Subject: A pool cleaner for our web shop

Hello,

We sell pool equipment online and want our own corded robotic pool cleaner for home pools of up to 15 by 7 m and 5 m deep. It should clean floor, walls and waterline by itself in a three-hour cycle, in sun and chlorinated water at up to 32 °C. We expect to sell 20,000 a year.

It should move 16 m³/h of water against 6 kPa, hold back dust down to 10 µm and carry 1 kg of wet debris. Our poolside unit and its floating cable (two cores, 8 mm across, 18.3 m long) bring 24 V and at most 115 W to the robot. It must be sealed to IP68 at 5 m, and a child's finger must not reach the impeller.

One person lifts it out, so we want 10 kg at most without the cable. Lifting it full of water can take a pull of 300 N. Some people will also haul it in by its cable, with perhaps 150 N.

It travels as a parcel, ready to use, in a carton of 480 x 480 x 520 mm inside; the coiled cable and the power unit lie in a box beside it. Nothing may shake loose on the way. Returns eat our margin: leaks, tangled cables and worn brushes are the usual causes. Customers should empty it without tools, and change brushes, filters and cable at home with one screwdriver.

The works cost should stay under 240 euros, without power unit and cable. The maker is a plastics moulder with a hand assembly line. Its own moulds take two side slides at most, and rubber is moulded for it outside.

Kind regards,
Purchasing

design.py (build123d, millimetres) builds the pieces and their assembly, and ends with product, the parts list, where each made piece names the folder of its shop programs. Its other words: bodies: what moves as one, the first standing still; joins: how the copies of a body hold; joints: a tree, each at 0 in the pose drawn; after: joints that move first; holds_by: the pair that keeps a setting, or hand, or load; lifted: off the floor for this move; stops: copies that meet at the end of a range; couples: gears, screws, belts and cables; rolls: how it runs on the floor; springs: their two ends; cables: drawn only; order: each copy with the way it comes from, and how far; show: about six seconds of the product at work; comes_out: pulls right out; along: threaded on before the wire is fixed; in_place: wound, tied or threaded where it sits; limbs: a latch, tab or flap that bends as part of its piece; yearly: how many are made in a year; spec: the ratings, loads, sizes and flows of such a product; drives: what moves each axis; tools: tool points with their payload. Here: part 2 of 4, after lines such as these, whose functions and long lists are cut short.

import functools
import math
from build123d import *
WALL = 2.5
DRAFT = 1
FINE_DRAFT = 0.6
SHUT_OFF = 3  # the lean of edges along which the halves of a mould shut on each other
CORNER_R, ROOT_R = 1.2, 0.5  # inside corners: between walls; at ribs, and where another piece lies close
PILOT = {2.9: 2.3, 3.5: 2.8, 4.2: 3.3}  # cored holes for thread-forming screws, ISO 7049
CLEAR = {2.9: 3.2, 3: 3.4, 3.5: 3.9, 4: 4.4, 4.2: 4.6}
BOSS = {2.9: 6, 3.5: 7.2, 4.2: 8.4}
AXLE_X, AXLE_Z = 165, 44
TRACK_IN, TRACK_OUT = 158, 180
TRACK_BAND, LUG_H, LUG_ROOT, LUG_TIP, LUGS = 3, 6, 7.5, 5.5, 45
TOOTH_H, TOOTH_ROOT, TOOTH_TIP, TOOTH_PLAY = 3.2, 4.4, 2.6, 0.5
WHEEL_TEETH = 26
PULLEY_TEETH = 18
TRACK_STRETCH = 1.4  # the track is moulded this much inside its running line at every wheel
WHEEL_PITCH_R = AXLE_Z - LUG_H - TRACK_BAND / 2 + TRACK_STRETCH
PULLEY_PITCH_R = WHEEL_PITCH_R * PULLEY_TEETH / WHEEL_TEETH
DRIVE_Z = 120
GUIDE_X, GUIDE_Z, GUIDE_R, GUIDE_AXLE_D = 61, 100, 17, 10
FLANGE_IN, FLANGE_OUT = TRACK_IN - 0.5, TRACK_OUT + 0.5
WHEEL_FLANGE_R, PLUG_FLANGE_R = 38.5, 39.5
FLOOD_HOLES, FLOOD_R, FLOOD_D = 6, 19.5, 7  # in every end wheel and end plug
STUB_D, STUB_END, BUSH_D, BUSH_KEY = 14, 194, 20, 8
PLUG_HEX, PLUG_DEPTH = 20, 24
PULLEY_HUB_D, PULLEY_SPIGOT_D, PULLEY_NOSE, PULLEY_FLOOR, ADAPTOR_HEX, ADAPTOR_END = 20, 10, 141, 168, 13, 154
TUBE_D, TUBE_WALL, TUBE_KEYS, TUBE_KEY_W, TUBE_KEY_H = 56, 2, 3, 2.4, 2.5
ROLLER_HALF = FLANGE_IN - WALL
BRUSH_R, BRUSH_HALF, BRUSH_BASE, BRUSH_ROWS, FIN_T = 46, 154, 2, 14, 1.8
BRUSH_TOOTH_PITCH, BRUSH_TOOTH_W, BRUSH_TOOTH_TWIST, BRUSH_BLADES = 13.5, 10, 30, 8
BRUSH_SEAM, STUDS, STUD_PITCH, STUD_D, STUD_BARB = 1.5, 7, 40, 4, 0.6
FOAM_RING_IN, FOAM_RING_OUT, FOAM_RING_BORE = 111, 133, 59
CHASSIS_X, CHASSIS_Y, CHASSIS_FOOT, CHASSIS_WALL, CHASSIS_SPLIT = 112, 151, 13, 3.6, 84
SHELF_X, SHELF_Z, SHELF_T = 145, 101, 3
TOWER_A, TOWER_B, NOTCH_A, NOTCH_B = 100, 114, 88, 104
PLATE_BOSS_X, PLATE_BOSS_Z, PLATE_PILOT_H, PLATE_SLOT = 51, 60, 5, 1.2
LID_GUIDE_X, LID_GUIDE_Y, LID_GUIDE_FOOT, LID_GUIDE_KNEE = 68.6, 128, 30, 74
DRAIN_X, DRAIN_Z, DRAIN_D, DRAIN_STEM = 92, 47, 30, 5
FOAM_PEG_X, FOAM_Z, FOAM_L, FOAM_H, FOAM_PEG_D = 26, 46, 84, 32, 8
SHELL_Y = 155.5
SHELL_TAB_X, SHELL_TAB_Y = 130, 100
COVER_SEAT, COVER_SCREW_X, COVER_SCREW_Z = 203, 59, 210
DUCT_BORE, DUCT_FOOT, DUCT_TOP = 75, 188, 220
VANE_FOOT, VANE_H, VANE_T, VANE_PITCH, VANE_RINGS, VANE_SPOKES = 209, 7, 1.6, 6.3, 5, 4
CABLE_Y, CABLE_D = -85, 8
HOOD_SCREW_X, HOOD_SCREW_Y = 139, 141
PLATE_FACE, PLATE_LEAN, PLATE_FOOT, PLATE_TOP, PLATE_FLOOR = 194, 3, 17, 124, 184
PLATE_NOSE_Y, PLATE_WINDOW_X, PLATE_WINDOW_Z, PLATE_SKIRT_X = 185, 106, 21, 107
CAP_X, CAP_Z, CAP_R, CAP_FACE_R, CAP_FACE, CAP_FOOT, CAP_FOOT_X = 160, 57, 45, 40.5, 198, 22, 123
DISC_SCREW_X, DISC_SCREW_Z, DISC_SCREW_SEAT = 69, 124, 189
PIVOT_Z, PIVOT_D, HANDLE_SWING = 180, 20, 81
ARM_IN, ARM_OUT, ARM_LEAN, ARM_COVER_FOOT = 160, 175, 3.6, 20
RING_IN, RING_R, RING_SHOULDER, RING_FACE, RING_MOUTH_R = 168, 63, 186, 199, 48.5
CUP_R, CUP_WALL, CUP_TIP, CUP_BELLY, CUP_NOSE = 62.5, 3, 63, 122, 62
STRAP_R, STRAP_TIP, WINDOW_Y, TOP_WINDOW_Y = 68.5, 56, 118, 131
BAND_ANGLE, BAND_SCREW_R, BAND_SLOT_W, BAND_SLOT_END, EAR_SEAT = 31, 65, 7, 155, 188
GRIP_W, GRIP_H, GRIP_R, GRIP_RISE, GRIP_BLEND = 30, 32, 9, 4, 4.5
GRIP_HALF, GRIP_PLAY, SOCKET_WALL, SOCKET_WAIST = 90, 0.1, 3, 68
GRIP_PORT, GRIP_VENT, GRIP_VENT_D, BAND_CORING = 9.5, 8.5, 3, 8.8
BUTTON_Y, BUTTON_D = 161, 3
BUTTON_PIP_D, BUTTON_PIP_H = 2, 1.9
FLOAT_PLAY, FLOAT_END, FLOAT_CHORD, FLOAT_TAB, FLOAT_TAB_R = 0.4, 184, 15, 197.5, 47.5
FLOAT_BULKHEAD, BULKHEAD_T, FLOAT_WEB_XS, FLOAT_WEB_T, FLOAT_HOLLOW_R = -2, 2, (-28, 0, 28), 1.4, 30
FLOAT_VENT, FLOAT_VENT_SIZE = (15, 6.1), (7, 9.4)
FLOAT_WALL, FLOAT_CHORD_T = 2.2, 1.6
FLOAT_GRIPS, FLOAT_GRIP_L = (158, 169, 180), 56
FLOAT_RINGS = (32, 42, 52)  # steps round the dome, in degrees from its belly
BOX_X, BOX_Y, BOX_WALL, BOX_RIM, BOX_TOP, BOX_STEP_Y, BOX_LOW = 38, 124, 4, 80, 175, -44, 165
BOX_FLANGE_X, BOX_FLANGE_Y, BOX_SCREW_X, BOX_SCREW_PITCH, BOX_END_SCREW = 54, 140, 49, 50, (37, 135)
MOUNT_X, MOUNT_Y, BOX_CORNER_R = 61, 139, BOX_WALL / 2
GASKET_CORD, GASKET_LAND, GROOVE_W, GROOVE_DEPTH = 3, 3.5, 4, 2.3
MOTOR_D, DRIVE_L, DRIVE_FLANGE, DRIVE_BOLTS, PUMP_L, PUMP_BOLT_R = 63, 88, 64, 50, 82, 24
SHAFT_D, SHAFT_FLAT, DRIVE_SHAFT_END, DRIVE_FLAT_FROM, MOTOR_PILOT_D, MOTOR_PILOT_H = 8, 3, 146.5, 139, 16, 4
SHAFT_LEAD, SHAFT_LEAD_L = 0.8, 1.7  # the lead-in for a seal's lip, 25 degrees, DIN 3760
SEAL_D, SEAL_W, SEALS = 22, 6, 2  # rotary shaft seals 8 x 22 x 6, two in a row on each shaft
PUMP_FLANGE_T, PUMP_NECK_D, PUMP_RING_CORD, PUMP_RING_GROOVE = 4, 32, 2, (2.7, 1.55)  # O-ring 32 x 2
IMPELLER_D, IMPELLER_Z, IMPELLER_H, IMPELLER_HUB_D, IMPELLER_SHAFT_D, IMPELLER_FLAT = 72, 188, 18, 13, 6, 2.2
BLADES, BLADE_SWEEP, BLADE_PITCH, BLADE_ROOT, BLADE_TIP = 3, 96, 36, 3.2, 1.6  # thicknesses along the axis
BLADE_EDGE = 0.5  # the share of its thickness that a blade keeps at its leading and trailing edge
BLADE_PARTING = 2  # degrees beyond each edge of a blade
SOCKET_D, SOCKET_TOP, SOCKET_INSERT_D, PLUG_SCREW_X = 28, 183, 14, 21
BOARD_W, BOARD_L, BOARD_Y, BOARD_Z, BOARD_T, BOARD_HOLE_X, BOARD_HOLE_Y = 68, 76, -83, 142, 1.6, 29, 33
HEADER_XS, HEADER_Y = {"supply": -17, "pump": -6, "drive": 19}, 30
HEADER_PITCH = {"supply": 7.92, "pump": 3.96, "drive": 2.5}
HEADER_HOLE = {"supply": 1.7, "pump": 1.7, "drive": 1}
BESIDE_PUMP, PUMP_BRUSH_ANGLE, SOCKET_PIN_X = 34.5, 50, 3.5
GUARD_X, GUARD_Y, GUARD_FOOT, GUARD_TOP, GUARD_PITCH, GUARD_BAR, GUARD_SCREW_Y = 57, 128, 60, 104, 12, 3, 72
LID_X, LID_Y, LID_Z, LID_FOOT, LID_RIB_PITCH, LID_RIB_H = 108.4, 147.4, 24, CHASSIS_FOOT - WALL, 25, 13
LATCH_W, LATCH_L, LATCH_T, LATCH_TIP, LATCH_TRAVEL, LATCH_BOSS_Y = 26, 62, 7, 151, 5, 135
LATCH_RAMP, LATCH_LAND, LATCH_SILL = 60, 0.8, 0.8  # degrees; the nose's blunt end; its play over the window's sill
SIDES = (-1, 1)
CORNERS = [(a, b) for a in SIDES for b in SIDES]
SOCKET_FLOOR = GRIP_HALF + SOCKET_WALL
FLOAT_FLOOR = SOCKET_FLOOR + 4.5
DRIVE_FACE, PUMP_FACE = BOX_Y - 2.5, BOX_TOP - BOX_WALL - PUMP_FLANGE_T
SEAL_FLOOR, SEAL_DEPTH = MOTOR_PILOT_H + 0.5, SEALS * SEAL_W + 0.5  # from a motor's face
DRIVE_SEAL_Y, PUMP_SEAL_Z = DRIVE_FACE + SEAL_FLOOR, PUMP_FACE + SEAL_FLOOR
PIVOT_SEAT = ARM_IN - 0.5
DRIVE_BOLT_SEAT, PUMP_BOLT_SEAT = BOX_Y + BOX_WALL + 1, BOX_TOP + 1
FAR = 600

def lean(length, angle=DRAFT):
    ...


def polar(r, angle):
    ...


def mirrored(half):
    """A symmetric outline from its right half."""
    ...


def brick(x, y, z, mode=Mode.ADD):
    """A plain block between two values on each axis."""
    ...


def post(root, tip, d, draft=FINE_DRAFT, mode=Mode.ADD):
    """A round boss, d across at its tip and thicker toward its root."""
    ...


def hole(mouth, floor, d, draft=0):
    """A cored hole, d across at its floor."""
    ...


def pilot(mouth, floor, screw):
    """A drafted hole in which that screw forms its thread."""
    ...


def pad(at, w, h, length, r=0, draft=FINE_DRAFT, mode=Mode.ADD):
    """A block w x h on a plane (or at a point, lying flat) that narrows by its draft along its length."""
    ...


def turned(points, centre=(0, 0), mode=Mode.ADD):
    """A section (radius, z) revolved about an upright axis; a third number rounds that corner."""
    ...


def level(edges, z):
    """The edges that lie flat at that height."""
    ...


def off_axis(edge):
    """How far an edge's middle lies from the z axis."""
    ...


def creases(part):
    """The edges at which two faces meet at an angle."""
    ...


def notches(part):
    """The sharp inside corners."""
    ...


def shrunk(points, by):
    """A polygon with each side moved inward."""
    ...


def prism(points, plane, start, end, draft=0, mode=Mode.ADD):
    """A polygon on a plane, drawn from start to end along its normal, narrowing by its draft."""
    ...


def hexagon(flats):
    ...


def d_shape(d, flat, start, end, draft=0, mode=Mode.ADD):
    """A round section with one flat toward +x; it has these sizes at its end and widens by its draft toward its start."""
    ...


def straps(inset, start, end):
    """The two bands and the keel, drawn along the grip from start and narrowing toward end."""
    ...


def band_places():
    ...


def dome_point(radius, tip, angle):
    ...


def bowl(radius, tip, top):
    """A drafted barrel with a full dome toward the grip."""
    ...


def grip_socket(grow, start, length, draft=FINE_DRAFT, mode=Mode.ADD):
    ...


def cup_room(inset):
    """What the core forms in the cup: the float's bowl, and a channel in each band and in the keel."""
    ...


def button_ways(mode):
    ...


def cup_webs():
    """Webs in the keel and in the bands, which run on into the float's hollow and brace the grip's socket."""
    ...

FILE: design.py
def make_float_cup():
    """One end of the grip bar: a barrel, two clamp bands and a keel, with three windows between them. The bar's bending goes into the walls of its deep socket."""
    bore = CUP_R - CUP_WALL
    with BuildPart() as cup:
        add(bowl(CUP_R, CUP_TIP, RING_IN))
        brick((-FAR, FAR), (-FAR, FAR), (0, WINDOW_Y), Mode.SUBTRACT)
        brick((-FAR, FAR), (polar(BAND_SCREW_R, BAND_ANGLE)[1], FAR), (0, TOP_WINDOW_Y), Mode.SUBTRACT)
        with BuildPart():
            add(bowl(STRAP_R, STRAP_TIP, RING_IN))
            add(straps(0, RING_IN + 1, CUP_NOSE), mode=Mode.INTERSECT)
        add(cup_room(WALL), mode=Mode.SUBTRACT)
        add(cup_webs())
        for end in (CUP_NOSE, SOCKET_FLOOR):
            grip_socket(SOCKET_WALL, SOCKET_WAIST, end - SOCKET_WAIST)
        fillet([e for e in cup.edges(Select.NEW) if e.bounding_box().size.Z > 20], ROOT_R)
        grip_socket(SOCKET_WALL - 0.1, CUP_NOSE, -GRIP_BLEND, 20)
        depth = GRIP_HALF - CUP_NOSE + GRIP_BLEND
        grip_socket(GRIP_PLAY + lean(depth, 0.55), GRIP_HALF - depth, depth, 0.55, Mode.SUBTRACT)
        for side in SIDES:
            # A screw, and a vent through which the hollow bar floods and drains
            for x, y, d in ((0, GRIP_PORT, CLEAR[3.5]), (GRIP_VENT, GRIP_VENT, GRIP_VENT_D)):
                hole((side * x, GRIP_RISE + side * y, GRIP_HALF), (side * x, GRIP_RISE + side * y, SOCKET_FLOOR), d)
        with Locations(*band_places()):
            pad((CUP_R + 6, 0, 80), 14.6, BAND_SLOT_W + lean(150, FINE_DRAFT), BAND_SLOT_END - 80, mode=Mode.SUBTRACT)
            pilot((BAND_SCREW_R, 0, RING_IN), (BAND_SCREW_R, 0, BAND_SLOT_END), 3.5)
        fillet([e for e in notches(cup) if e.length > 30 and e.center().Z > WINDOW_Y and off_axis(e) > CUP_R], ROOT_R)
        with BuildPart():
            turned([(bore + 0.2, RING_IN - 0.5), (bore + 1.3, RING_IN - 0.5), (bore + 1.25, RING_IN + 2.7), (bore + 0.25, RING_IN + 2.7)])
            brick((-FAR, FAR), (-FAR, -8), (0, FAR), Mode.INTERSECT)
            brick((-14, 14), (-FAR, 0), (0, FAR), Mode.SUBTRACT)
        button_ways(Mode.SUBTRACT)
        for side in SIDES:
            hole((side * (CUP_R + 1), 0, BUTTON_Y), (side * bore, 0, BUTTON_Y), BUTTON_D)
    return cup.part


def make_grip_bar():
    with BuildPart() as bar:
        with BuildSketch():
            RectangleRounded(GRIP_W, GRIP_H, GRIP_R)
            RectangleRounded(GRIP_W - 2 * WALL, GRIP_H - 2 * WALL, GRIP_R - WALL, mode=Mode.SUBTRACT)
            with Locations(*[(0, side * (GRIP_PORT + 2.5)) for side in SIDES]):
                Rectangle(BOSS[3.5], 5)
            with Locations(*[(0, side * GRIP_PORT) for side in SIDES]):
                Circle(BOSS[3.5] / 2)
                Circle(PILOT[3.5] / 2, mode=Mode.SUBTRACT)
        extrude(amount=GRIP_HALF, both=True)
    return bar.part


def float_hollow(grow, mode):
    """The hollow in the float's nose, in which the grip's socket and screws lie."""
    floor = FLOAT_FLOOR + grow
    turned([(0, CUP_NOSE), (FLOAT_HOLLOW_R + 2 + grow, CUP_NOSE), (FLOAT_HOLLOW_R - 3 + grow, floor), (0, floor)], mode=mode)


def float_bowl(inset):
    return bowl(CUP_R - CUP_WALL - FLOAT_PLAY - inset, CUP_TIP + CUP_WALL + FLOAT_PLAY + inset, FLOAT_END)


@functools.cache
def float_form(inset):
    """The float's outside, or the same moved in."""
    with BuildPart() as form:
        add(float_bowl(inset))
        float_hollow(inset, Mode.SUBTRACT)
        fillet(level(form.edges(), FLOAT_FLOOR + inset), CORNER_R + inset)
    return form.part


def chord_face(z):
    """The floor of the float's channel, drafted both ways from the channel's mouth."""
    return FLOAT_CHORD + lean(FLOAT_END - FLOAT_FLOOR, FINE_DRAFT) - lean(z - FLOAT_FLOOR, FINE_DRAFT) - 0.1


def beyond_chord(start, end, mode):
    prism([(chord_face(start), start), (80, start), (80, end), (chord_face(end), end)], Plane.YZ, -80, 80, mode=mode)


def bulkhead(edge, root, mode):
    half = BULKHEAD_T / 2
    prism([(FLOAT_BULKHEAD + y, z) for y, z in mirrored([(half, edge), (half + lean(root - edge, 0.55), root)])], Plane.YZ, -80, 80, mode=mode)


def make_float_body():
    """Its cap is welded on with a hot plate, and seals in 0.4 litres of air below the bulkhead, which three webs prop against the water.
    All above the bulkhead floods, so turning the float moves its lift."""
    with BuildPart() as body:
        add(float_form(0))
        beyond_chord(CUP_NOSE, FLOAT_FLOOR, Mode.SUBTRACT)
        with BuildPart(mode=Mode.SUBTRACT) as channel:
            add(float_bowl(FLOAT_WALL))
            beyond_chord(FLOAT_FLOOR, FLOAT_END, Mode.INTERSECT)
            fillet([e for e in creases(channel) if FLOAT_FLOOR + 1 < e.center().Z < FLOAT_END - 1], CORNER_R)
        with BuildPart(mode=Mode.SUBTRACT) as rooms:
            add(float_form(FLOAT_WALL))
            back = chord_face(FLOAT_END) - FLOAT_CHORD_T
            prism([(back - lean(FLOAT_END - CUP_NOSE, FINE_DRAFT), CUP_NOSE), (80, CUP_NOSE), (80, FLOAT_END), (back, FLOAT_END)], Plane.YZ, -80, 80, mode=Mode.SUBTRACT)
            bulkhead(FLOAT_END, CUP_NOSE, Mode.SUBTRACT)
            air = rooms.solids().sort_by(Axis.Y)[0]
            for x in FLOAT_WEB_XS:
                half = FLOAT_WEB_T / 2
                web = mirrored([(half, FLOAT_END), (half + lean(FLOAT_END - CUP_NOSE, 0.55), CUP_NOSE)])
                prism([(x + w, z) for w, z in web], Plane.XZ, -FLOAT_BULKHEAD, 80, mode=Mode.SUBTRACT)
            fillet([e for e in creases(rooms) if e.center().Z < FLOAT_END - 1], CORNER_R)
        # The webs stop short of the cap, so that the four cells share their air
        with BuildPart(mode=Mode.SUBTRACT):
            add(air)
            split(bisect_by=Plane.XY.offset(FLOAT_END - WALL), keep=Keep.TOP)
        for side in SIDES:
            x, y = FLOAT_VENT
            pad((side * x, y, FLOAT_FLOOR - 0.5), *FLOAT_VENT_SIZE, 3.5, 2, mode=Mode.SUBTRACT)
        for z in FLOAT_GRIPS:
            face = chord_face(z)
            prism([(face - 0.5, z - 2.5), (face + 0.25, z - 0.8), (face + 0.25, z + 0.8), (face - 0.5, z + 2.5)], Plane.YZ, -FLOAT_GRIP_L / 2, FLOAT_GRIP_L / 2)
        for angle in FLOAT_RINGS:
            r, z = dome_point(CUP_R - CUP_WALL - FLOAT_PLAY, CUP_TIP + CUP_WALL + FLOAT_PLAY, angle)
            turned([(r - 1.2, z - 5), (r + 0.5, z - 5), (r + 0.3, z + 0.8), (r - 1, z + 0.3)], mode=Mode.SUBTRACT)
    return body.part


@functools.cache
def float_tab(inset):
    """The finger tab, with a thumb notch opposite the channel."""
    with BuildPart() as tab:
        post((0, 0, FLOAT_END - inset), (0, 0, FLOAT_TAB - inset), 2 * (FLOAT_TAB_R - inset) - 0.6, 1.5)
        prism([(FLOAT_CHORD - inset, FLOAT_END - 5), (FLOAT_CHORD - 0.8 - inset, FLOAT_TAB + 1), (80, FLOAT_TAB + 1), (80, FLOAT_END - 5)], Plane.YZ, -80, 80, mode=Mode.SUBTRACT)
        fillet([e for e in tab.edges() if FLOAT_END + 1 < e.center().Z < FLOAT_TAB - 4 and e.center().Y > 5], 9 - inset)
        fillet(tab.edges().group_by(Axis.Z)[-1], 5 - inset)
        prism(shrunk(mirrored([(33, -54), (15, -31)]), -inset), Plane.XY, FLOAT_TAB + 1, FLOAT_END - 5, 3, Mode.SUBTRACT)
    return tab.part


def make_float_cap():
    rim = CUP_R - CUP_WALL - FLOAT_PLAY
    with BuildPart() as cap:
        turned([(0, FLOAT_END), (rim, FLOAT_END), (rim - 0.05, FLOAT_END + 1.3), (rim - 1.2, FLOAT_END + WALL), (0, FLOAT_END + WALL)])
        with BuildPart():
            turned([(rim - 3.9, FLOAT_END + 1), (rim - 2.3, FLOAT_END + 1), (rim - 2.4, FLOAT_END - 2), (rim - 3.8, FLOAT_END - 2)])
            brick((-FAR, FAR), (FLOAT_BULKHEAD - 2, FAR), (0, FAR), Mode.SUBTRACT)
        fillet(level(cap.edges().filter_by(GeomType.CIRCLE), FLOAT_END).sort_by(SortBy.RADIUS)[0], ROOT_R)
        brick((-FAR, FAR), (FLOAT_CHORD, FAR), (0, FAR), Mode.SUBTRACT)
        add(float_tab(0))
        fillet([e for e in level(cap.edges(Select.NEW), FLOAT_END + WALL) if e.center().Y < 0], ROOT_R)
        with BuildPart(mode=Mode.SUBTRACT) as rooms:
            add(float_tab(FLOAT_WALL))
            bulkhead(FLOAT_END - FLOAT_WALL, FLOAT_TAB, Mode.SUBTRACT)
            fillet([e for e in creases(rooms) if e.center().Z > FLOAT_END], CORNER_R)
        prism([(-5, -4), (0, -19), (5, -4), (3.6, -4), (0, -15), (-3.6, -4)], Plane.XY, FLOAT_TAB - 0.4, FLOAT_TAB + 1, mode=Mode.SUBTRACT)
    return cap.part


def make_friction_button():
    """Its pip is squeezed 0.4 on the float, with about 7 N, and keeps the setting; its stem shows in the cup's side."""
    pip, stem = BUTTON_PIP_D / 2, BUTTON_D / 2 + 0.2
    with BuildPart() as button:
        turned([(0, -BUTTON_PIP_H), (pip, -BUTTON_PIP_H), (pip + 0.5, -0.8), (3.6, -0.8), (3.8, 0), (stem, 0), (stem, 1.8), (1, 2.3), (0, 2.3)])
    return button.part


def make_pivot_pin():
    r, seat = PIVOT_D / 2, PIVOT_SEAT
    with BuildPart() as pin:
        outside = [(r - 0.7, CHASSIS_Y + 1), (r - 0.2, CHASSIS_Y + 1.6), (r + 0.02, ARM_OUT + 0.5), (r + 4, ARM_OUT + 0.5), (r + 4, ARM_OUT + 2.7)]
        turned([*outside, (r - 2.4, ARM_OUT + 2.7), (r - 2.7, seat + WALL), (CLEAR[4.2] / 2, seat + WALL), (CLEAR[4.2] / 2, seat), (r - 2.7, seat), (r - 2.5, CHASSIS_Y + 1)])
    return pin.part


# ---------------------------------------------------------------- tracks, wheels and rollers


@functools.cache
def track_bends(stretch=TRACK_STRETCH):
    """The track's pitch line from the pulley on: (centre, radius, outward normal where it arrives and where it leaves). It bends backward under the guides."""
    guide, wheel = stretch - (GUIDE_R + LUG_H + TRACK_BAND / 2), WHEEL_PITCH_R - stretch
    wheels = [((0, DRIVE_Z), PULLEY_PITCH_R - stretch), ((GUIDE_X, GUIDE_Z), guide), ((AXLE_X, AXLE_Z), wheel), ((-AXLE_X, AXLE_Z), wheel), ((-GUIDE_X, GUIDE_Z), guide)]
    leaves = [math.degrees(math.atan2(b[1] - a[1], b[0] - a[0]) + math.acos((ra - rb) / math.dist(a, b))) for (a, ra), (b, rb) in zip(wheels, wheels[1:] + wheels[:1])]
    return [(Vector(c), r, leaves[i - 1], leaves[i - 1] - math.copysign((leaves[i - 1] - leaves[i]) * math.copysign(1, r) % 360, r)) for i, (c, r) in enumerate(wheels)]


def track_line(offset, stretch=TRACK_STRETCH):
    """The closed line that far outside the pitch line, from the top of the pulley: as moulded, or with a stretch of 0 as it runs."""
    bends = track_bends(stretch)
    bends = [(*bends[0][:2], 90, bends[0][3]), *bends[1:], (*bends[0][:3], 90)]
    arcs = [Edge.make_three_point_arc(*[c + Vector(polar(r + offset, a)) for a in (start, (start + end) / 2, end)]) for c, r, start, end in bends]
    return [e for a, b in zip(arcs, arcs[1:]) for e in (a, Edge.make_line(a @ 1, b @ 0))] + arcs[-1:]


def track_places(count):
    """Evenly spaced places on the pitch line, with y pointing outward."""
    edges, places = track_line(0), []
    step, done = sum(e.length for e in edges) / count, 0
    for edge in edges:
        while len(places) < count and len(places) * step <= done + edge.length:
            share = (len(places) * step - done) / edge.length
            way = edge % share
            places.append(Location(edge @ share, (0, 0, math.degrees(math.atan2(way.Y, way.X)))))
        done += edge.length
    return places


def track_teeth():
    """Stretched on, the track has the wheels' pitch."""
    return round(sum(e.length for e in track_line(0, 0)) / (2 * math.pi * WHEEL_PITCH_R / WHEEL_TEETH))


def roller_turn(x):
    """The angle at which a roller's grooves meet the teeth of the tracks."""
    tooth = max((p.position for p in track_places(track_teeth())), key=lambda p: p.X * x)
    return math.degrees(math.atan2(tooth.X - x, tooth.Y - AXLE_Z))


def make_track():
    """Polyether TPU of 92 Shore A. It is 1.6 % shorter than its way round the wheels; stretched on, it pulls 43 N, and the rated 76 N leave no strand slack."""
    # Moulded in the outline in which it runs, not as a round loop
    half = TRACK_BAND / 2
    with BuildPart() as track:
        with BuildSketch(Plane.XY.offset(TRACK_IN)):
            add(Face(Wire(track_line(half))))
            add(Face(Wire(track_line(-half))), mode=Mode.SUBTRACT)
            with Locations(*track_places(LUGS)):
                Polygon(*mirrored([(LUG_ROOT / 2, 0.5), (LUG_ROOT / 2, half), (LUG_TIP / 2, half + LUG_H)]), align=None)
            with Locations(*track_places(track_teeth())):
                Polygon(*mirrored([(TOOTH_TIP / 2, -half - TOOTH_H), (TOOTH_ROOT / 2, -half), (TOOTH_ROOT / 2, -0.5)]), align=None)
        extrude(amount=TRACK_OUT - TRACK_IN)
    return track.part


def toothed_rim(pitch_r, teeth, root, tip):
    """A rim with grooves for the track's teeth, one of them on top; it narrows from root to tip."""
    r, floor = pitch_r - TRACK_BAND / 2, pitch_r - TRACK_BAND / 2 - TOOTH_H - 0.3
    mouth, base = (math.degrees(math.asin((w / 2 + TOOTH_PLAY) / at)) for w, at in ((TOOTH_ROOT, r), (TOOTH_TIP, floor)))
    outline = [polar(at, 90 + 360 * k / teeth + a) for k in range(teeth) for at, a in ((r, -mouth), (floor, -base), (floor, base), (r, mouth))]
    prism(outline, Plane.XY, root, tip, FINE_DRAFT)
    hole((0, 0, tip), (0, 0, root), 2 * (floor - 1.9), FINE_DRAFT)
    return floor - 1.9


def make_pulley():
    # Its hub runs in the chassis' wall, its neck on the side plate's spigot
    inner, end = PULLEY_NOSE, PLATE_FLOOR - 0.3
    with BuildPart() as pulley:
        rim = toothed_rim(PULLEY_PITCH_R, PULLEY_TEETH, FLANGE_IN, FLANGE_OUT)
        fillet([e for e in creases(pulley) if FLANGE_IN + 1 < e.center().Z < FLANGE_OUT - 1 and off_axis(e) < rim + WALL], ROOT_R)
        with PolarLocations((rim + 7.4) / 2 + 0.5, 6, 30):
            pad((0, 0, FLANGE_IN), rim - 6, 2, PULLEY_FLOOR - FLANGE_IN)
        hub, neck = PULLEY_HUB_D / 2, PULLEY_SPIGOT_D / 2
        outside = [(hub - 0.8, inner), (hub - 0.35, inner + 0.5), (hub - 0.2, ROLLER_HALF, CORNER_R / 2), (PULLEY_PITCH_R + 3, ROLLER_HALF), (PULLEY_PITCH_R + 3, FLANGE_IN), (hub, FLANGE_IN)]
        turned([(0, inner), *outside, (hub - 0.2, PULLEY_FLOOR + WALL), (neck + 2.6, PULLEY_FLOOR + WALL, CORNER_R), (neck + 2.4, end), (neck + 0.15, end), (neck, PULLEY_FLOOR + WALL, CORNER_R), (0, PULLEY_FLOOR + WALL)])
        fillet([e for e in creases(pulley) if FLANGE_IN - 0.1 < e.center().Z < PULLEY_FLOOR - 1 and hub - 0.5 < off_axis(e) < rim + 0.5], ROOT_R)
        prism(hexagon(ADAPTOR_HEX + 0.35), Plane.XY, inner, ADAPTOR_END + 0.3, FINE_DRAFT, Mode.SUBTRACT)
        hole((0, 0, ADAPTOR_END), (0, 0, PULLEY_FLOOR), ADAPTOR_HEX - 0.6, FINE_DRAFT)
        fillet(pulley.edges(Select.LAST).sort_by(Axis.Z)[-1], CORNER_R)
    return pulley.part


def adaptor_bore(start, end, mode):
    d_shape(SHAFT_D + 0.1, SHAFT_FLAT + 0.05, start, end, mode=mode)


def make_shaft_adaptor():
    # A D bore for the motor's 8 mm shaft, a hexagon for the pulley
    with BuildPart() as adaptor:
        prism(hexagon(ADAPTOR_HEX), Plane.XY, DRIVE_FLAT_FROM, ADAPTOR_END)
        adaptor_bore(DRIVE_FLAT_FROM, ADAPTOR_END, Mode.SUBTRACT)
    return adaptor.part


def make_guide_wheel():
    # Holds the track down beside the pulley
    bore, inner, end = GUIDE_AXLE_D / 2 + 0.2, CHASSIS_Y + 0.3, PLATE_FLOOR - 0.3
    with BuildPart() as wheel:
        hub = [(bore, end), (bore + lean(end - inner, FINE_DRAFT), inner), (bore + 2.2, inner), (bore + 2.6, FLANGE_OUT, CORNER_R)]
        rim = [(GUIDE_R - 2.6, FLANGE_OUT, CORNER_R), (GUIDE_R - 2.3, FLANGE_IN), (GUIDE_R - 0.25, FLANGE_IN), (GUIDE_R, FLANGE_OUT, ROOT_R), (GUIDE_R + 3, FLANGE_OUT), (GUIDE_R + 3, FLANGE_OUT + WALL)]
        turned([*hub, *rim, (bore + 2.4, FLANGE_OUT + WALL, ROOT_R), (bore + 2.3, end)])
    return wheel.part


def flood_holes(face, back):
    """Water comes into the roller through these, and its air goes out."""
    with PolarLocations(FLOOD_R, FLOOD_HOLES):
        hole((0, 0, face), (0, 0, back), FLOOD_D)


def make_end_wheel():
    face, stub = FLANGE_OUT + WALL, STUB_D / 2 - 0.15
    with BuildPart() as wheel:
        rim = toothed_rim(WHEEL_PITCH_R, WHEEL_TEETH, FLANGE_OUT, FLANGE_IN)
        fillet([e for e in creases(wheel) if FLANGE_IN + 1 < e.center().Z < FLANGE_OUT - 1 and off_axis(e) < rim + WALL], ROOT_R)
        with PolarLocations((rim + PLUG_HEX / 2) / 2 + 1, 6, 30):
            pad((0, 0, FLANGE_OUT), rim - PLUG_HEX / 2 + 0.6, 2, -16)
        prism(hexagon(PLUG_HEX + 5.4), Plane.XY, FLANGE_OUT, FLANGE_IN + 3, FINE_DRAFT)
        prism(hexagon(PLUG_HEX + 0.2), Plane.XY, FLANGE_IN, FLANGE_OUT, FINE_DRAFT, Mode.SUBTRACT)
        outside = [(WHEEL_FLANGE_R, FLANGE_OUT), (WHEEL_FLANGE_R - 0.05, face - 0.6), (WHEEL_FLANGE_R - 0.6, face), (stub + 2.5, face), (stub + 2.4, face + 0.3), (stub, face + 0.3), (stub - 0.1, STUB_END - 0.6), (stub - 0.7, STUB_END)]
        turned([(CLEAR[3.5] / 2, FLANGE_OUT), *outside, (4.2, STUB_END), (4, face), (CLEAR[3.5] / 2, face)])
        fillet([e for e in level(creases(wheel), FLANGE_OUT) if PLUG_HEX / 2 + WALL < off_axis(e) < rim + 0.5], ROOT_R)
        flood_holes(face, FLANGE_OUT)
    return wheel.part


def make_end_plug():
    """Its three springy fingers push into the tube between the keys, and pull out again for new foam rings. Its flange guides the track, and the wheel drives its hexagon."""
    r = TUBE_D / 2 - TUBE_WALL + 0.04
    with BuildPart() as plug:
        foot = ROLLER_HALF - PLUG_DEPTH
        fingers = [(r - 2.4, ROLLER_HALF, CORNER_R), (r - 2.1, foot), (r - 0.8, foot), (r - 0.25, foot + 1)]
        # A round relief at the fingers' root lets the tube's sawn end seat on the flange
        relief = [(r, ROLLER_HALF + 0.6, ROOT_R), (r + 1.1, ROLLER_HALF + 0.6, ROOT_R), (r + 1.2, ROLLER_HALF)]
        turned([(0, ROLLER_HALF), *fingers, *relief, (PLUG_FLANGE_R, ROLLER_HALF), (PLUG_FLANGE_R - 0.04, FLANGE_IN), (0, FLANGE_IN)])
        with PolarLocations(r, TUBE_KEYS, 90):
            pad((0, 0, foot - 1), 9, TUBE_KEY_W + 0.7, PLUG_DEPTH + 1, mode=Mode.SUBTRACT)
        prism(hexagon(PLUG_HEX), Plane.XY, FLANGE_IN, FLANGE_OUT, FINE_DRAFT)
        fillet(level(plug.edges().filter_by(GeomType.LINE), FLANGE_IN), CORNER_R)
        hole((0, 0, ROLLER_HALF), (0, 0, FLANGE_OUT - WALL), PLUG_HEX - 5, FINE_DRAFT)
        post((0, 0, FLANGE_OUT - 1), (0, 0, FLANGE_OUT - 14), BOSS[3.5])
        fillet(level(plug.edges(), FLANGE_OUT - WALL), CORNER_R)
        pilot((0, 0, FLANGE_OUT), (0, 0, FLANGE_OUT - 14), 3.5)
        flood_holes(FLANGE_IN, ROLLER_HALF - CORNER_R)
    return plug.part


def make_roller_bush():
    # Runs in water; it is pressed into the side plate, and its key lies in the mouth of the seat
    start, end, r, bore = PLATE_NOSE_Y, CAP_FACE - WALL - 0.5, BUSH_D / 2, STUB_D / 2
    with BuildPart() as bush:
        turned([(bore + 0.2, start), (bore + 1.2, start - 1), (r + 2, start - 1), (r + 2, start), (r + 0.05, start), (r - 0.05, end - 0.5), (r - 0.6, end), (bore + 0.08, end)])
        pad((0, 0.3 - r, start), BUSH_KEY, 3.2, end - start - 1)
    return bush.part


def stud_places():
    """Where the brush is buttoned to its tube: a row under each edge of its seam, with z pointing outward."""
    ways = [Vector(polar(1, side * 180 / BRUSH_ROWS)) for side in SIDES]
    return [Plane(way * (TUBE_D / 2) + Vector(0, 0, (k - (STUDS - 1) / 2) * STUD_PITCH), (0, 0, 1), way) for way in ways for k in range(STUDS)]


def make_roller_tube():
    # The end plugs drive it by three keys inside
    with BuildPart() as tube:
        with BuildSketch():
            Circle(TUBE_D / 2)
            Circle(TUBE_D / 2 - TUBE_WALL, mode=Mode.SUBTRACT)
            with PolarLocations(TUBE_D / 2 - TUBE_WALL - TUBE_KEY_H / 2 + 0.5, TUBE_KEYS, 90):
                Rectangle(TUBE_KEY_H + 1, TUBE_KEY_W)
        extrude(amount=ROLLER_HALF, both=True)
        with Locations(*stud_places()):
            hole((0, 0, 1), (0, 0, -TUBE_WALL - 1), STUD_D)
    return tube.part


def make_brush():
    """A mat with rows of blades and of slanted teeth in turn. It is wrapped round the tube and buttoned along its seam, and is changed with the roller in place."""
    # Moulded curled, as it lies on the tube, and not flat
    bore, base, end = TUBE_D / 2, TUBE_D / 2 + BRUSH_BASE, BRUSH_HALF + 0.5
    inner, outer = FOAM_RING_IN - 0.5, FOAM_RING_OUT + 0.5
    with BuildPart(mode=Mode.PRIVATE) as blades:
        blade = 2 * inner / BRUSH_BLADES
        spans = [(-inner + k * blade + 0.6 * (k > 0), -inner + (k + 1) * blade - 0.6 * (k < BRUSH_BLADES - 1)) for k in range(BRUSH_BLADES)]
        for span in [*spans, (outer, BRUSH_HALF), (-BRUSH_HALF, -outer)]:
            prism([(base - 1, -FIN_T / 2), (BRUSH_R, -FIN_T / 3), (BRUSH_R, FIN_T / 3), (base - 1, FIN_T / 2)], Plane.XY, *span)
    with BuildPart(mode=Mode.PRIVATE) as teeth:
        count = int(2 * inner // BRUSH_TOOTH_PITCH)
        for z in [(k - (count - 1) / 2) * BRUSH_TOOTH_PITCH for k in range(count)] + [side * (outer + BRUSH_HALF) / 2 for side in SIDES]:
            root = Plane((base - 1, 0, z), (0, 0, 1), (1, 0, 0)).rotated((math.copysign(BRUSH_TOOTH_TWIST, z), 0, 0))
            pad(root, BRUSH_TOOTH_W, FIN_T, BRUSH_R - base + 0.9, draft=DRAFT)
    with BuildPart() as brush:
        turned([(bore, -end), (base, -end), (base, end), (bore, end)])
        brick((0, FAR), (-BRUSH_SEAM / 2, BRUSH_SEAM / 2), (-FAR, FAR), Mode.SUBTRACT)
        with PolarLocations(0, BRUSH_ROWS - 1, 360 / BRUSH_ROWS, 360 - 360 / BRUSH_ROWS):
            add(blades.part)
        with PolarLocations(0, BRUSH_ROWS, 180 / BRUSH_ROWS):
            add(teeth.part)
        neck, catch = STUD_D / 2, -TUBE_WALL - 0.1
        with Locations(*stud_places()):
            turned([(0, 1), (neck, 1), (neck, catch), (neck + STUD_BARB, catch), (neck - 0.8, catch - 2.5), (0, catch - 2.5)])
    return brush.part


def make_climbing_ring():
    """Open-cell PVA, which soaks full and so gives no lift. Wet, it stretches over the fins."""
    with BuildPart() as ring:
        bore = FOAM_RING_BORE / 2
        turned([(bore, FOAM_RING_IN), (BRUSH_R, FOAM_RING_IN), (BRUSH_R, FOAM_RING_OUT), (bore, FOAM_RING_OUT)])
    return ring.part


# ---------------------------------------------------------------- chassis


def chassis_inside(z):
    """Half width of the chassis' room, which is narrowest where its two cores meet."""
    return CHASSIS_Y - CHASSIS_WALL + lean(z - CHASSIS_SPLIT, FINE_DRAFT)


def chassis_core(z, mode):
    grow = lean(z - CHASSIS_SPLIT, FINE_DRAFT)
    pad((0, 0, z), 2 * (CHASSIS_X - CHASSIS_WALL + grow), 2 * chassis_inside(z), CHASSIS_SPLIT - z, 3 + grow, mode=mode)


def drain_holes():
    return [polar(8.6, 90 + 72 * k) for k in range(5)]


def make_chassis():
    # An open-bottomed frame; its side walls carry the axles, posts and the handle's pivots
    with BuildPart() as chassis:
        under = SHELF_Z - SHELF_T
        with BuildSketch(Plane.XZ):
            with Locations((0, SHELF_Z)):
                Ellipse(TOWER_A, TOWER_B)
            with Locations((0, SHELF_Z - TOWER_B / 2 - 1)):
                Rectangle(FAR, TOWER_B + 2, mode=Mode.SUBTRACT)
            Polygon(*mirrored([(CHASSIS_X - lean(under - CHASSIS_FOOT, FINE_DRAFT), CHASSIS_FOOT), (CHASSIS_X, under), (SHELF_X, under), (SHELF_X, SHELF_Z)]), align=None)
        extrude(amount=CHASSIS_Y, both=True)
        fillet(level(notches(chassis), under), SHELF_T / 2)
        chassis_core(0, Mode.SUBTRACT)
        chassis_core(230, Mode.SUBTRACT)
        for a, b in CORNERS:
            x, y = a * HOOD_SCREW_X, b * HOOD_SCREW_Y
            for x, y in ((x, y), (a * SHELL_TAB_X, b * SHELL_TAB_Y)):
                post((x, y, under), (x, y, under - 9), BOSS[3.5])
                pilot((x, y, SHELF_Z), (x, y, under - 9), 3.5)
            for y in (b * 45, b * (HOOD_SCREW_Y - 8)):
                add(gusset(a, y, under))
            x, y = a * MOUNT_X, b * MOUNT_Y
            post((x, y, CHASSIS_SPLIT), (x, y, CHASSIS_SPLIT + 17), BOSS[4.2] + 0.6)
            pad((x, b * (MOUNT_Y + 6.5), CHASSIS_SPLIT), 3.2, 8, 16)
            pilot((x, y, CHASSIS_SPLIT), (x, y, CHASSIS_SPLIT + 17), 4.2)
            wall, face = b * CHASSIS_Y, b * PLATE_FLOOR
            for x, z, d in ((GUIDE_X, GUIDE_Z, GUIDE_AXLE_D), (PLATE_BOSS_X, PLATE_BOSS_Z, BOSS[4.2]), (DISC_SCREW_X, DISC_SCREW_Z, BOSS[4.2])):
                post((a * x, wall, z), (a * x, face, z), d)
                pilot((a * x, face, z), (a * x, wall + 2 * b, z), 4.2)
            post((a * FOAM_PEG_X, wall, FOAM_Z), (a * FOAM_PEG_X, wall + b * 20, FOAM_Z), FOAM_PEG_D)
            hole((a * FOAM_PEG_X, wall + b * 20, FOAM_Z), (a * FOAM_PEG_X, wall, FOAM_Z), 3.6, FINE_DRAFT)
            add(lid_guide(a, b))
            for (dx, dz), d in [((0, 0), DRAIN_STEM)] + [(spot, 7) for spot in drain_holes()]:
                hole((a * DRAIN_X + dx, wall, DRAIN_Z + dz), (a * DRAIN_X + dx, wall - b * 4, DRAIN_Z + dz), d)
        for b in SIDES:
            wall, hub, pin = b * CHASSIS_Y, b * (ROLLER_HALF - 0.3), b * (PIVOT_SEAT)
            post((0, wall, DRIVE_Z), (0, hub, DRIVE_Z), PULLEY_HUB_D + 5)
            hole((0, hub, DRIVE_Z), (0, wall - b * 4, DRIVE_Z), PULLEY_HUB_D, FINE_DRAFT)
            post((0, wall, PIVOT_Z), (0, pin, PIVOT_Z), PIVOT_D + 6)
            hole((0, pin, PIVOT_Z), (0, wall, PIVOT_Z), PIVOT_D - 0.2, FINE_DRAFT)
            post((0, wall, PIVOT_Z), (0, pin, PIVOT_Z), BOSS[4.2] + 0.6)
            pilot((0, pin, PIVOT_Z), (0, wall - b * 4, PIVOT_Z), 4.2)
            latch_window(b, Mode.SUBTRACT)
            add(outboard(b) * shell_seat())
        # The roots of the posts and ribs on the side walls
        roots = [e for e in notches(chassis) if e.geom_type != GeomType.LINE and abs(abs(e.center().Y) - CHASSIS_Y) < 0.01]
        fillet([e for e in roots if e.bounding_box().max.Z > PLATE_BOSS_Z], ROOT_R)
    return chassis.part

@functools.cache
def shell_seat():
    """A rib and two ledges on the chassis' side, which shut the gap to the shell's end so that the pump draws through the filters."""
    inside = [(z, SHELL_Y - WALL - 0.15 - lean(z - 90, FINE_DRAFT)) for z in (90, 230)]
    with BuildPart() as seat:
        with BuildSketch(Plane.XY.offset(CHASSIS_Y)):
            with Locations((0, SHELF_Z)):
                Ellipse(TOWER_A - 2, TOWER_B - 2)
                Ellipse(TOWER_A - 4, TOWER_B - 4, mode=Mode.SUBTRACT)
            Rectangle(FAR, 2 * SHELF_Z - 2, mode=Mode.SUBTRACT)
        extrude(amount=3)
        prism([*inside, (230, 160), (90, 160)], Plane.YZ, -FAR, FAR, mode=Mode.SUBTRACT)
        for side in SIDES:
            pad((side * (TOWER_A + 5), SHELF_Z - 1.3, CHASSIS_Y), 20, 2.4, SHELL_Y - 0.5 - CHASSIS_Y)
    return seat.part


def gusset(side, y, under):
    with BuildPart() as web:
        prism([(side * (CHASSIS_X - 1), under + 0.5), (side * (SHELF_X - 10), under + 0.5), (side * (SHELF_X - 10), under - 1), (side * (CHASSIS_X - 1), under - 16)], Plane.XZ, -y - 3, -y + 3)
        pad((0, y, under + 1), FAR, 2.4, -20, mode=Mode.INTERSECT)
    return web.part


def lid_guide(a, b):
    """A ramp on the side wall, which steers a cartridge past the motor box's ears."""
    wall = CHASSIS_Y - 2
    with BuildPart() as ramp:
        outline = [(wall, LID_GUIDE_FOOT - 3), (LID_GUIDE_Y + 0.3, LID_GUIDE_KNEE), (LID_GUIDE_Y, CHASSIS_SPLIT), (wall, CHASSIS_SPLIT)]
        prism([(b * y, z) for y, z in outline], Plane.YZ, -FAR, FAR)
        pad((a * LID_GUIDE_X, 0, CHASSIS_SPLIT), WALL, FAR, LID_GUIDE_FOOT - 5 - CHASSIS_SPLIT, mode=Mode.INTERSECT)
    return ramp.part


def latch_window(side, mode):
    high = LATCH_T + LATCH_SILL + 0.5
    pad(Plane((0, side * CHASSIS_Y, LID_Z + 0.3 - high / 2), (1, 0, 0), (0, -side, 0)), LATCH_W + 2, high, 4, mode=mode)


def make_drain_diaphragm():
    # An umbrella valve: suction shuts it, and it lets the water out when the robot is lifted
    stem, wall = DRAIN_STEM / 2, CHASSIS_Y - chassis_inside(DRAIN_Z)
    with BuildPart() as valve:
        turned([(0, 2), (5, 2), (DRAIN_D / 2, 1), (DRAIN_D / 2, 0), (stem + 0.35, 0), (stem + 0.35, -wall), (stem + 0.8, -wall - 0.3), (stem - 0.8, -wall - 3), (0, -wall - 3)])
    return valve.part


def make_foam_float():
    # Closed-cell polystyrene inside the track's loop
    with BuildPart() as block:
        pad((0, 0, CHASSIS_Y), FOAM_L, FOAM_H, PLATE_FLOOR - CHASSIS_Y - 0.5, 6, 1.5)
        fillet(block.edges().group_by(Axis.Z)[-1], 3)
        for side in SIDES:
            hole((side * FOAM_PEG_X, 0, CHASSIS_Y), (side * FOAM_PEG_X, 0, CHASSIS_Y + 21), FOAM_PEG_D - 0.7, FINE_DRAFT)
    return block.part


# ---------------------------------------------------------------- sealed motor unit


def box_screws():
    return [(side * BOX_SCREW_X, k * BOX_SCREW_PITCH) for side in SIDES for k in range(-2, 3)] + [(a * BOX_END_SCREW[0], b * BOX_END_SCREW[1]) for a, b in CORNERS]


def drive_bolts():
    return [(a * DRIVE_BOLTS / 2, b * DRIVE_BOLTS / 2) for a, b in CORNERS]


def pump_bolts():
    return [polar(PUMP_BOLT_R, 45 + 90 * k) for k in range(4)]


def board_screws():
    return [(a * BOARD_HOLE_X, BOARD_Y + b * BOARD_HOLE_Y) for a, b in CORNERS]


@functools.cache
def box_body(inset):
    with BuildPart() as body:
        out = BOX_WALL - inset
        pad((0, 0, BOX_RIM), 2 * (BOX_X + out), 2 * (BOX_Y + out), BOX_TOP - inset - BOX_RIM, 4 + out)
        step = BOX_STEP_Y + inset / 2
        prism([(-FAR, BOX_LOW - inset), (step - 2, BOX_LOW - inset), (step + 4, BOX_TOP - inset + 1), (-FAR, BOX_TOP + 1)], Plane.YZ, -FAR, FAR, mode=Mode.SUBTRACT)
        low, high = body.edges().filter_by(Axis.X).filter_by_position(Axis.Y, step - 3, step + 5).sort_by(Axis.Z)
        fillet(low, BOX_CORNER_R + inset)
        fillet(high, BOX_CORNER_R + out + 1)
        fillet([e for e in creases(body) if e.center().Z > BOARD_Z], BOX_CORNER_R + out)
    return body.part


def gasket_way(z, grow=0):
    """The groove's middle line, or one beside it."""
    land = GASKET_LAND + grow
    return (0, 0, z), 2 * (BOX_X + land), 2 * (BOX_Y + land), 4 + land


def make_motor_box():
    top = BOX_RIM + BOX_WALL
    with BuildPart() as box:
        add(box_body(0))
        pad((0, 0, BOX_RIM), 2 * BOX_FLANGE_X, 2 * BOX_FLANGE_Y, BOX_WALL, 6, DRAFT)
        fillet(box.edges(Select.NEW), BOX_CORNER_R)
        for a, b in CORNERS:
            pad((a * (MOUNT_X - 4), b * (MOUNT_Y - 1), BOX_RIM), 20, 14, BOX_WALL, 5, DRAFT)
            hole((a * MOUNT_X, b * MOUNT_Y, BOX_RIM), (a * MOUNT_X, b * MOUNT_Y, top), CLEAR[4.2])
        for x, y in box_screws():
            post((x, y, top), (x, y, top + 12), BOSS[3.5])
        for side in SIDES:
            for k in range(-4, 5):
                pad((side * (BOX_X + 8), k * BOX_SCREW_PITCH / 2, top), 10, 2.4, 10)
        for x, z in drive_bolts():
            post((x, BOX_Y + 1, DRIVE_Z + z), (x, DRIVE_BOLT_SEAT, DRIVE_Z + z), 10)
        post((0, BOX_Y + 1, DRIVE_Z), (0, DRIVE_SEAL_Y + SEAL_DEPTH, DRIVE_Z), SEAL_D + 7)
        fillet(box.edges(Select.NEW), BOX_CORNER_R)
        for x, y in pump_bolts():
            post((x, y, BOX_TOP), (x, y, PUMP_BOLT_SEAT), 10)
        post((0, CABLE_Y, BOX_LOW), (0, CABLE_Y, SOCKET_TOP), SOCKET_D + 6.5)
        fillet(level(box.edges(Select.LAST), BOX_LOW), BOX_CORNER_R)
        for side in SIDES:
            post((side * PLUG_SCREW_X, CABLE_Y, BOX_LOW), (side * PLUG_SCREW_X, CABLE_Y, SOCKET_TOP), BOSS[3.5] + 1.6)
            pilot((side * PLUG_SCREW_X, CABLE_Y, SOCKET_TOP), (side * PLUG_SCREW_X, CABLE_Y, BOX_LOW + 1), 3.5)
        add(box_body(BOX_WALL), mode=Mode.SUBTRACT)
        for x, y in board_screws():
            post((x, y, BOX_LOW - BOX_WALL), (x, y, BOARD_Z + BOARD_T), BOSS[2.9])
            pilot((x, y, BOARD_Z + BOARD_T), (x, y, BOX_LOW - BOX_WALL - 1), 2.9)
        for x, y in box_screws():
            pilot((x, y, BOX_RIM), (x, y, top + 9.5), 3.5)
        with BuildPart(mode=Mode.SUBTRACT):
            at, w, h, r = gasket_way(BOX_RIM, GROOVE_W / 2)
            pad(at, w, h, GROOVE_DEPTH, r, 2)
            at, w, h, r = gasket_way(BOX_RIM + GROOVE_DEPTH, -GROOVE_W / 2 + 0.1)
            pad(at, w, h, -GROOVE_DEPTH, r, 2, Mode.SUBTRACT)
        for x, z in drive_bolts():
            hole((x, DRIVE_BOLT_SEAT, DRIVE_Z + z), (x, DRIVE_FACE, DRIVE_Z + z), CLEAR[4] - 0.1, FINE_DRAFT)
        for x, y in pump_bolts():
            hole((x, y, PUMP_BOLT_SEAT), (x, y, BOX_TOP - BOX_WALL), CLEAR[4] - 0.1, FINE_DRAFT)
        add(Plane((0, DRIVE_SEAL_Y, DRIVE_Z), z_dir=(0, 1, 0)).location * seal_seat(), mode=Mode.SUBTRACT)
        neck, roof, (wide, deep) = PUMP_NECK_D / 2, BOX_TOP - BOX_WALL, PUMP_RING_GROOVE
        turned([(0, roof), (neck + wide, roof), (neck + wide - 0.05, roof + deep), (neck + 0.15, roof + deep), (neck + 0.1, BOX_TOP), (0, BOX_TOP)], mode=Mode.SUBTRACT)
        socket = [(0, BOX_LOW - BOX_WALL), (SOCKET_INSERT_D / 2, BOX_LOW - BOX_WALL), (SOCKET_INSERT_D / 2, BOX_LOW), (SOCKET_D / 2 - 0.1, BOX_LOW, BOX_CORNER_R), (SOCKET_D / 2 + 0.1, SOCKET_TOP - 1), (SOCKET_D / 2 + 0.7, SOCKET_TOP), (0, SOCKET_TOP)]
        turned(socket, (0, CABLE_Y), Mode.SUBTRACT)
    return box.part


@functools.cache
def seal_seat():
    """Bore for the drive shaft's two seals, and behind it the hole that centres the motor's pilot."""
    with BuildPart() as seat:
        neck, r = MOTOR_PILOT_D / 2 + 0.1, SEAL_D / 2
        turned([(0, -4), (neck, -4), (neck + 0.05, 0), (r - 0.16, 0), (r - 0.04, SEAL_DEPTH - 1), (r + 0.4, SEAL_DEPTH), (0, SEAL_DEPTH)])
    return seat.part


def pump_flange_bore():
    """Radius and height, from the motor's pilot up to the lead-in of the seals' seat."""
    neck, r, top = MOTOR_PILOT_D / 2 + 0.05, SEAL_D / 2, SEAL_FLOOR + SEAL_DEPTH
    return [(neck, 0), (neck, SEAL_FLOOR), (r, SEAL_FLOOR), (r, top - 1), (r + 0.4, top)]


def pump_flange_outside():
    """Radius and height, from the neck's lead-in down to the rim."""
    neck, top = PUMP_NECK_D / 2, SEAL_FLOOR + SEAL_DEPTH
    return [(neck - 0.7, top), (neck, top - 1.5), (neck, PUMP_FLANGE_T), (MOTOR_D / 2, PUMP_FLANGE_T), (MOTOR_D / 2, 0)]


def make_pump_flange():
    """Brass. The pump motor's face lies on it, in heat paste, and its neck stands in the pump's inflow: the motor's 20 W go into the water this way."""
    with BuildPart() as flange:
        turned(pump_flange_bore() + pump_flange_outside())
        for x, y in pump_bolts():
            hole((x, y, 0), (x, y, PUMP_FLANGE_T), CLEAR[4])
    return flange.part


def make_flange_ring():
    with BuildPart() as ring:
        Torus((PUMP_NECK_D + PUMP_RING_CORD) / 2, PUMP_RING_CORD / 2)
    return ring.part


def make_motor_seat():
    """A wedge that takes up the draft of the box's end wall, so that the drive motor lies square."""
    half = DRIVE_FLANGE / 2
    with BuildPart() as seat:
        pad((0, 0, DRIVE_FACE), DRIVE_FLANGE, DRIVE_FLANGE, 3, 5, DRAFT)
        wall = [(y, BOX_Y - lean(DRIVE_Z + y - BOX_RIM, FINE_DRAFT)) for y in (-half - 1, half + 1)]
        prism([*wall, (half + 1, BOX_Y + 2), (-half - 1, BOX_Y + 2)], Plane.YZ, -FAR, FAR, mode=Mode.SUBTRACT)
        for (x, y), d in [((0, 0), MOTOR_PILOT_D + 0.1)] + [(spot, CLEAR[4]) for spot in drive_bolts()]:
            hole((x, y, DRIVE_FACE), (x, y, BOX_Y + 2), d)
    return seat.part


def make_box_lid():
    under = BOX_RIM - BOX_WALL
    with BuildPart() as lid:
        pad((0, 0, BOX_RIM), 2 * BOX_FLANGE_X, 2 * BOX_FLANGE_Y, -BOX_WALL, 6, DRAFT)
        with BuildPart():
            pad((0, 0, BOX_RIM), 2 * BOX_X - 0.5, 2 * BOX_Y - 0.5, 3, 3.8, 4)
            pad((0, 0, BOX_RIM + 3), 2 * BOX_X - 5, 2 * BOX_Y - 5, -3, 1.6, DRAFT, Mode.SUBTRACT)
        for k in range(-2, 3):
            pad((0, k * BOX_SCREW_PITCH, under), 2 * BOX_X + 8, 2.4, -7)
        for side in SIDES:
            pad((side * BOX_X * 0.6, 0, under), 2.4, 2 * BOX_Y, -7)
            post((0, side * GUARD_SCREW_Y, under), (0, side * GUARD_SCREW_Y, GUARD_FOOT + 2), BOSS[3.5])
            pilot((0, side * GUARD_SCREW_Y, GUARD_FOOT + 2), (0, side * GUARD_SCREW_Y, under - 0.5), 3.5)
        for x, y in box_screws():
            hole((x, y, BOX_RIM), (x, y, under), CLEAR[3.5])
    return lid.part


def make_box_gasket():
    with BuildPart() as gasket:
        at, w, h, r = gasket_way(BOX_RIM + GROOVE_DEPTH / 2)
        with BuildSketch(Plane(at), mode=Mode.PRIVATE) as way:
            RectangleRounded(w, h, r)
        path = way.sketch.wire()
        with BuildSketch(Plane(path @ 0, z_dir=path % 0)):
            Circle(GASKET_CORD / 2)
        sweep(path=path)
    return gasket.part


def make_shaft_seal():
    """Both of a pair face the pool; the hollow between their lips is packed with grease."""
    r, h, w = SHAFT_D / 2, (SEAL_D - SHAFT_D) / 2, SEAL_W
    ring = [(0.93, 0), (1, 0.1), (1, 0.9), (0.93, 1), (0.76, 1), (0.72, 0.95), (0.72, 0.28)]
    lip = [(0.3, 0.28), (0.25, 0.42), (0.3, 0.56), (0.3, 0.76), (0.36, 0.8), (0.36, 0.88), (0.3, 0.95), (0.23, 0.95), (0, 0.72), (0.205, 0.28), (0.22, 0)]
    with BuildPart() as seal:
        turned([*[(r + a * h, b * w) for a, b in ring], *[(r + a * w, b * w) for a, b in lip]])
    return seal.part


def make_drive_motor():
    """Brushed gearmotor, 50:1; its face lies on z = 0."""
    r = MOTOR_D / 2
    with BuildPart() as motor:
        pad((0, 0, 0), DRIVE_FLANGE, DRIVE_FLANGE, -12, 5, 0)
        turned([(0, -DRIVE_L), (10, -DRIVE_L), (11, 3 - DRIVE_L), (r - 2, 3 - DRIVE_L), (r, 5 - DRIVE_L), (r, -30), (r - 2.5, -29), (r - 2.5, -1), (MOTOR_PILOT_D / 2, -1), (MOTOR_PILOT_D / 2, MOTOR_PILOT_H), (0, MOTOR_PILOT_H)])
        hole((0, 0, MOTOR_PILOT_H), (0, 0, -20), SHAFT_D + 0.05)
        for x, y in drive_bolts():
            hole((x, y, 0), (x, y, -12), 4)
    return motor.part


def polished_shaft(end):
    """The 8 mm shaft of either motor, with a lead-in for the seals."""
    r = SHAFT_D / 2
    turned([(0, -19.9), (r, -19.9), (r, end - SHAFT_LEAD_L), (r - SHAFT_LEAD, end), (0, end)])


def make_drive_motor_shaft():
    with BuildPart() as shaft:
        polished_shaft(DRIVE_SHAFT_END - DRIVE_FACE)
        brick((SHAFT_FLAT, SHAFT_D), (-SHAFT_D, SHAFT_D), (DRIVE_FLAT_FROM - DRIVE_FACE, FAR), Mode.SUBTRACT)
    return shaft.part


def make_pump_motor():
    """Brushed motor with two brush holders on its end cap; its face lies on z = 0."""
    r = MOTOR_D / 2
    with BuildPart() as motor:
        turned([(0, -PUMP_L - 3), (11, -PUMP_L - 3), (12, -PUMP_L + 2), (r - 1, -PUMP_L + 3), (r, -PUMP_L + 4), (r, -2), (r - 2, 0), (MOTOR_PILOT_D / 2, 0), (MOTOR_PILOT_D / 2, MOTOR_PILOT_H), (0, MOTOR_PILOT_H)])
        with PolarLocations(29, 2, PUMP_BRUSH_ANGLE):
            brick((-13, 13), (-5, 5), (-PUMP_L, -PUMP_L + 8))
        hole((0, 0, MOTOR_PILOT_H), (0, 0, -20), SHAFT_D + 0.05)
        for x, y in pump_bolts():
            hole((x, y, 0), (x, y, -9), 4)
    return motor.part


def make_pump_motor_shaft():
    with BuildPart() as shaft:
        shoulder = IMPELLER_Z - PUMP_FACE
        polished_shaft(shoulder)
        d_shape(IMPELLER_SHAFT_D, IMPELLER_FLAT, shoulder, shoulder + 11.8)
        hole((0, 0, shoulder + 12), (0, 0, shoulder + 2), 3)
    return shaft.part


def blade_sweep(section, start, end, splay=0, edge=1):
    """A section (radius, height over the blade's middle) carried along the impeller's screw between two angles; its ends lean out by splay, and thin to the share edge."""
    rims = []
    for k in range(9):
        angle = start + (end - start) * k / 8
        z = IMPELLER_Z + 4 + BLADE_PITCH * angle / 360
        out = Vector(polar(k / 4 - 1, -angle - 90))
        share = edge + (1 - edge) * math.sin(math.pi * k / 8)
        rims.append(Wire.make_polygon([Vector(*polar(r, -angle), z + h * share) + out * lean(h, splay) for r, h in section]))
    return Solid.make_loft(rims)


def under_blade(inner, outer):
    """What lies under a blade between two radii, with sides that lean as the mould's halves shut."""
    section = [(inner, -IMPELLER_H), (outer + lean(IMPELLER_H, SHUT_OFF), -IMPELLER_H), (outer, 0), (inner, 0)]
    return blade_sweep(section, -BLADE_PARTING, BLADE_SWEEP + BLADE_PARTING, SHUT_OFF)


def make_impeller():
    """It turns anticlockwise, seen from above, and throws up 16 m3/h against 6 kPa. Its blades thin toward both edges, and leave the gaps between them open."""
    hub = IMPELLER_HUB_D / 2
    with BuildPart() as impeller:
        turned([(0, IMPELLER_Z), (hub, IMPELLER_Z), (hub - 0.3, IMPELLER_Z + IMPELLER_H - 0.5), (hub - 0.8, IMPELLER_Z + IMPELLER_H), (3.4, IMPELLER_Z + IMPELLER_H), (3.25, IMPELLER_Z + 14.5), (0, IMPELLER_Z + 14.5)])
        with PolarLocations(0, BLADES):
            add(blade_sweep([(hub - 1, -BLADE_ROOT / 2), (IMPELLER_D / 2, -BLADE_TIP / 2), (IMPELLER_D / 2, BLADE_TIP / 2), (hub - 1, BLADE_ROOT / 2)], 0, BLADE_SWEEP, edge=BLADE_EDGE))
        # Under the blades the hub's draft runs the other way
        with BuildPart():
            with PolarLocations(0, BLADES):
                add(under_blade(hub - 2, hub + 2))
            turned([(0, IMPELLER_Z), (hub + 0.05, IMPELLER_Z), (hub + 0.35, IMPELLER_Z + IMPELLER_H), (0, IMPELLER_Z + IMPELLER_H)], mode=Mode.INTERSECT)
        d_shape(IMPELLER_SHAFT_D + 0.04, IMPELLER_FLAT + 0.02, IMPELLER_Z, IMPELLER_Z + 12, FINE_DRAFT, Mode.SUBTRACT)
        hole((0, 0, IMPELLER_Z), (0, 0, IMPELLER_Z + IMPELLER_H), CLEAR[3])
    return impeller.part


def make_impeller_tube():
    """Its rings and spokes take the swirl out of the jet, and their gaps of under 5 mm keep a child's finger from the blades."""
    r = DUCT_BORE / 2
    with BuildPart() as tube:
        inside = [(r + 0.12, DUCT_TOP), (r, VANE_FOOT), (r + 0.2, DUCT_FOOT + 3), (r + 1.4, DUCT_FOOT)]
        turned([*inside, (r + WALL - 0.1, DUCT_FOOT), (r + WALL + 0.15, COVER_SEAT), (r + 7, COVER_SEAT), (r + 7, COVER_SEAT + WALL), (r + WALL + 0.15, COVER_SEAT + WALL), (r + WALL - 0.1, DUCT_TOP)])
        rings, half, less = [r + VANE_T / 2 - k * VANE_PITCH for k in range(1, VANE_RINGS + 1)], VANE_T / 2, lean(VANE_H)
        for at in rings:
            turned([(at - half, VANE_FOOT), (at + half, VANE_FOOT), (at + half - less, VANE_FOOT + VANE_H), (at - half + less, VANE_FOOT + VANE_H)])
        with PolarLocations((r + 1 + rings[-1]) / 2, VANE_SPOKES):
            pad((0, 0, VANE_FOOT), r + 1 - rings[-1], VANE_T, VANE_H, draft=DRAFT)
    return tube.part


def make_control_board():
    with BuildPart() as board:
        with BuildSketch():
            RectangleRounded(BOARD_W, BOARD_L, 2)
            with GridLocations(2 * BOARD_HOLE_X, 2 * BOARD_HOLE_Y, 2, 2):
                Circle(CLEAR[2.9] / 2, mode=Mode.SUBTRACT)
            for name, x in HEADER_XS.items():
                with Locations(*[(x + side * HEADER_PITCH[name] / 2, HEADER_Y) for side in SIDES]):
                    Circle(HEADER_HOLE[name] / 2, mode=Mode.SUBTRACT)
        extrude(amount=BOARD_T)
    return board.part


def vh_header(name):
    """JST VH with two pins; the wall with its barb keys the plug."""
    half = HEADER_PITCH[name] / 2
    with BuildPart() as header:
        brick((-half - 1.95, half + 1.95), (-4.8, 2), (0, 3.2))
        prism([(2, 0), (3, 0), (3, 7.8), (3.7, 7.8), (3, 9.4), (2, 9.4)], Plane.YZ, -half - 0.75, half + 0.75)
        with GridLocations(2 * half, 0, 2, 1):
            pad((0, 0, -3.7), 1.14, 1.14, 14.6, draft=0)
    return header.part
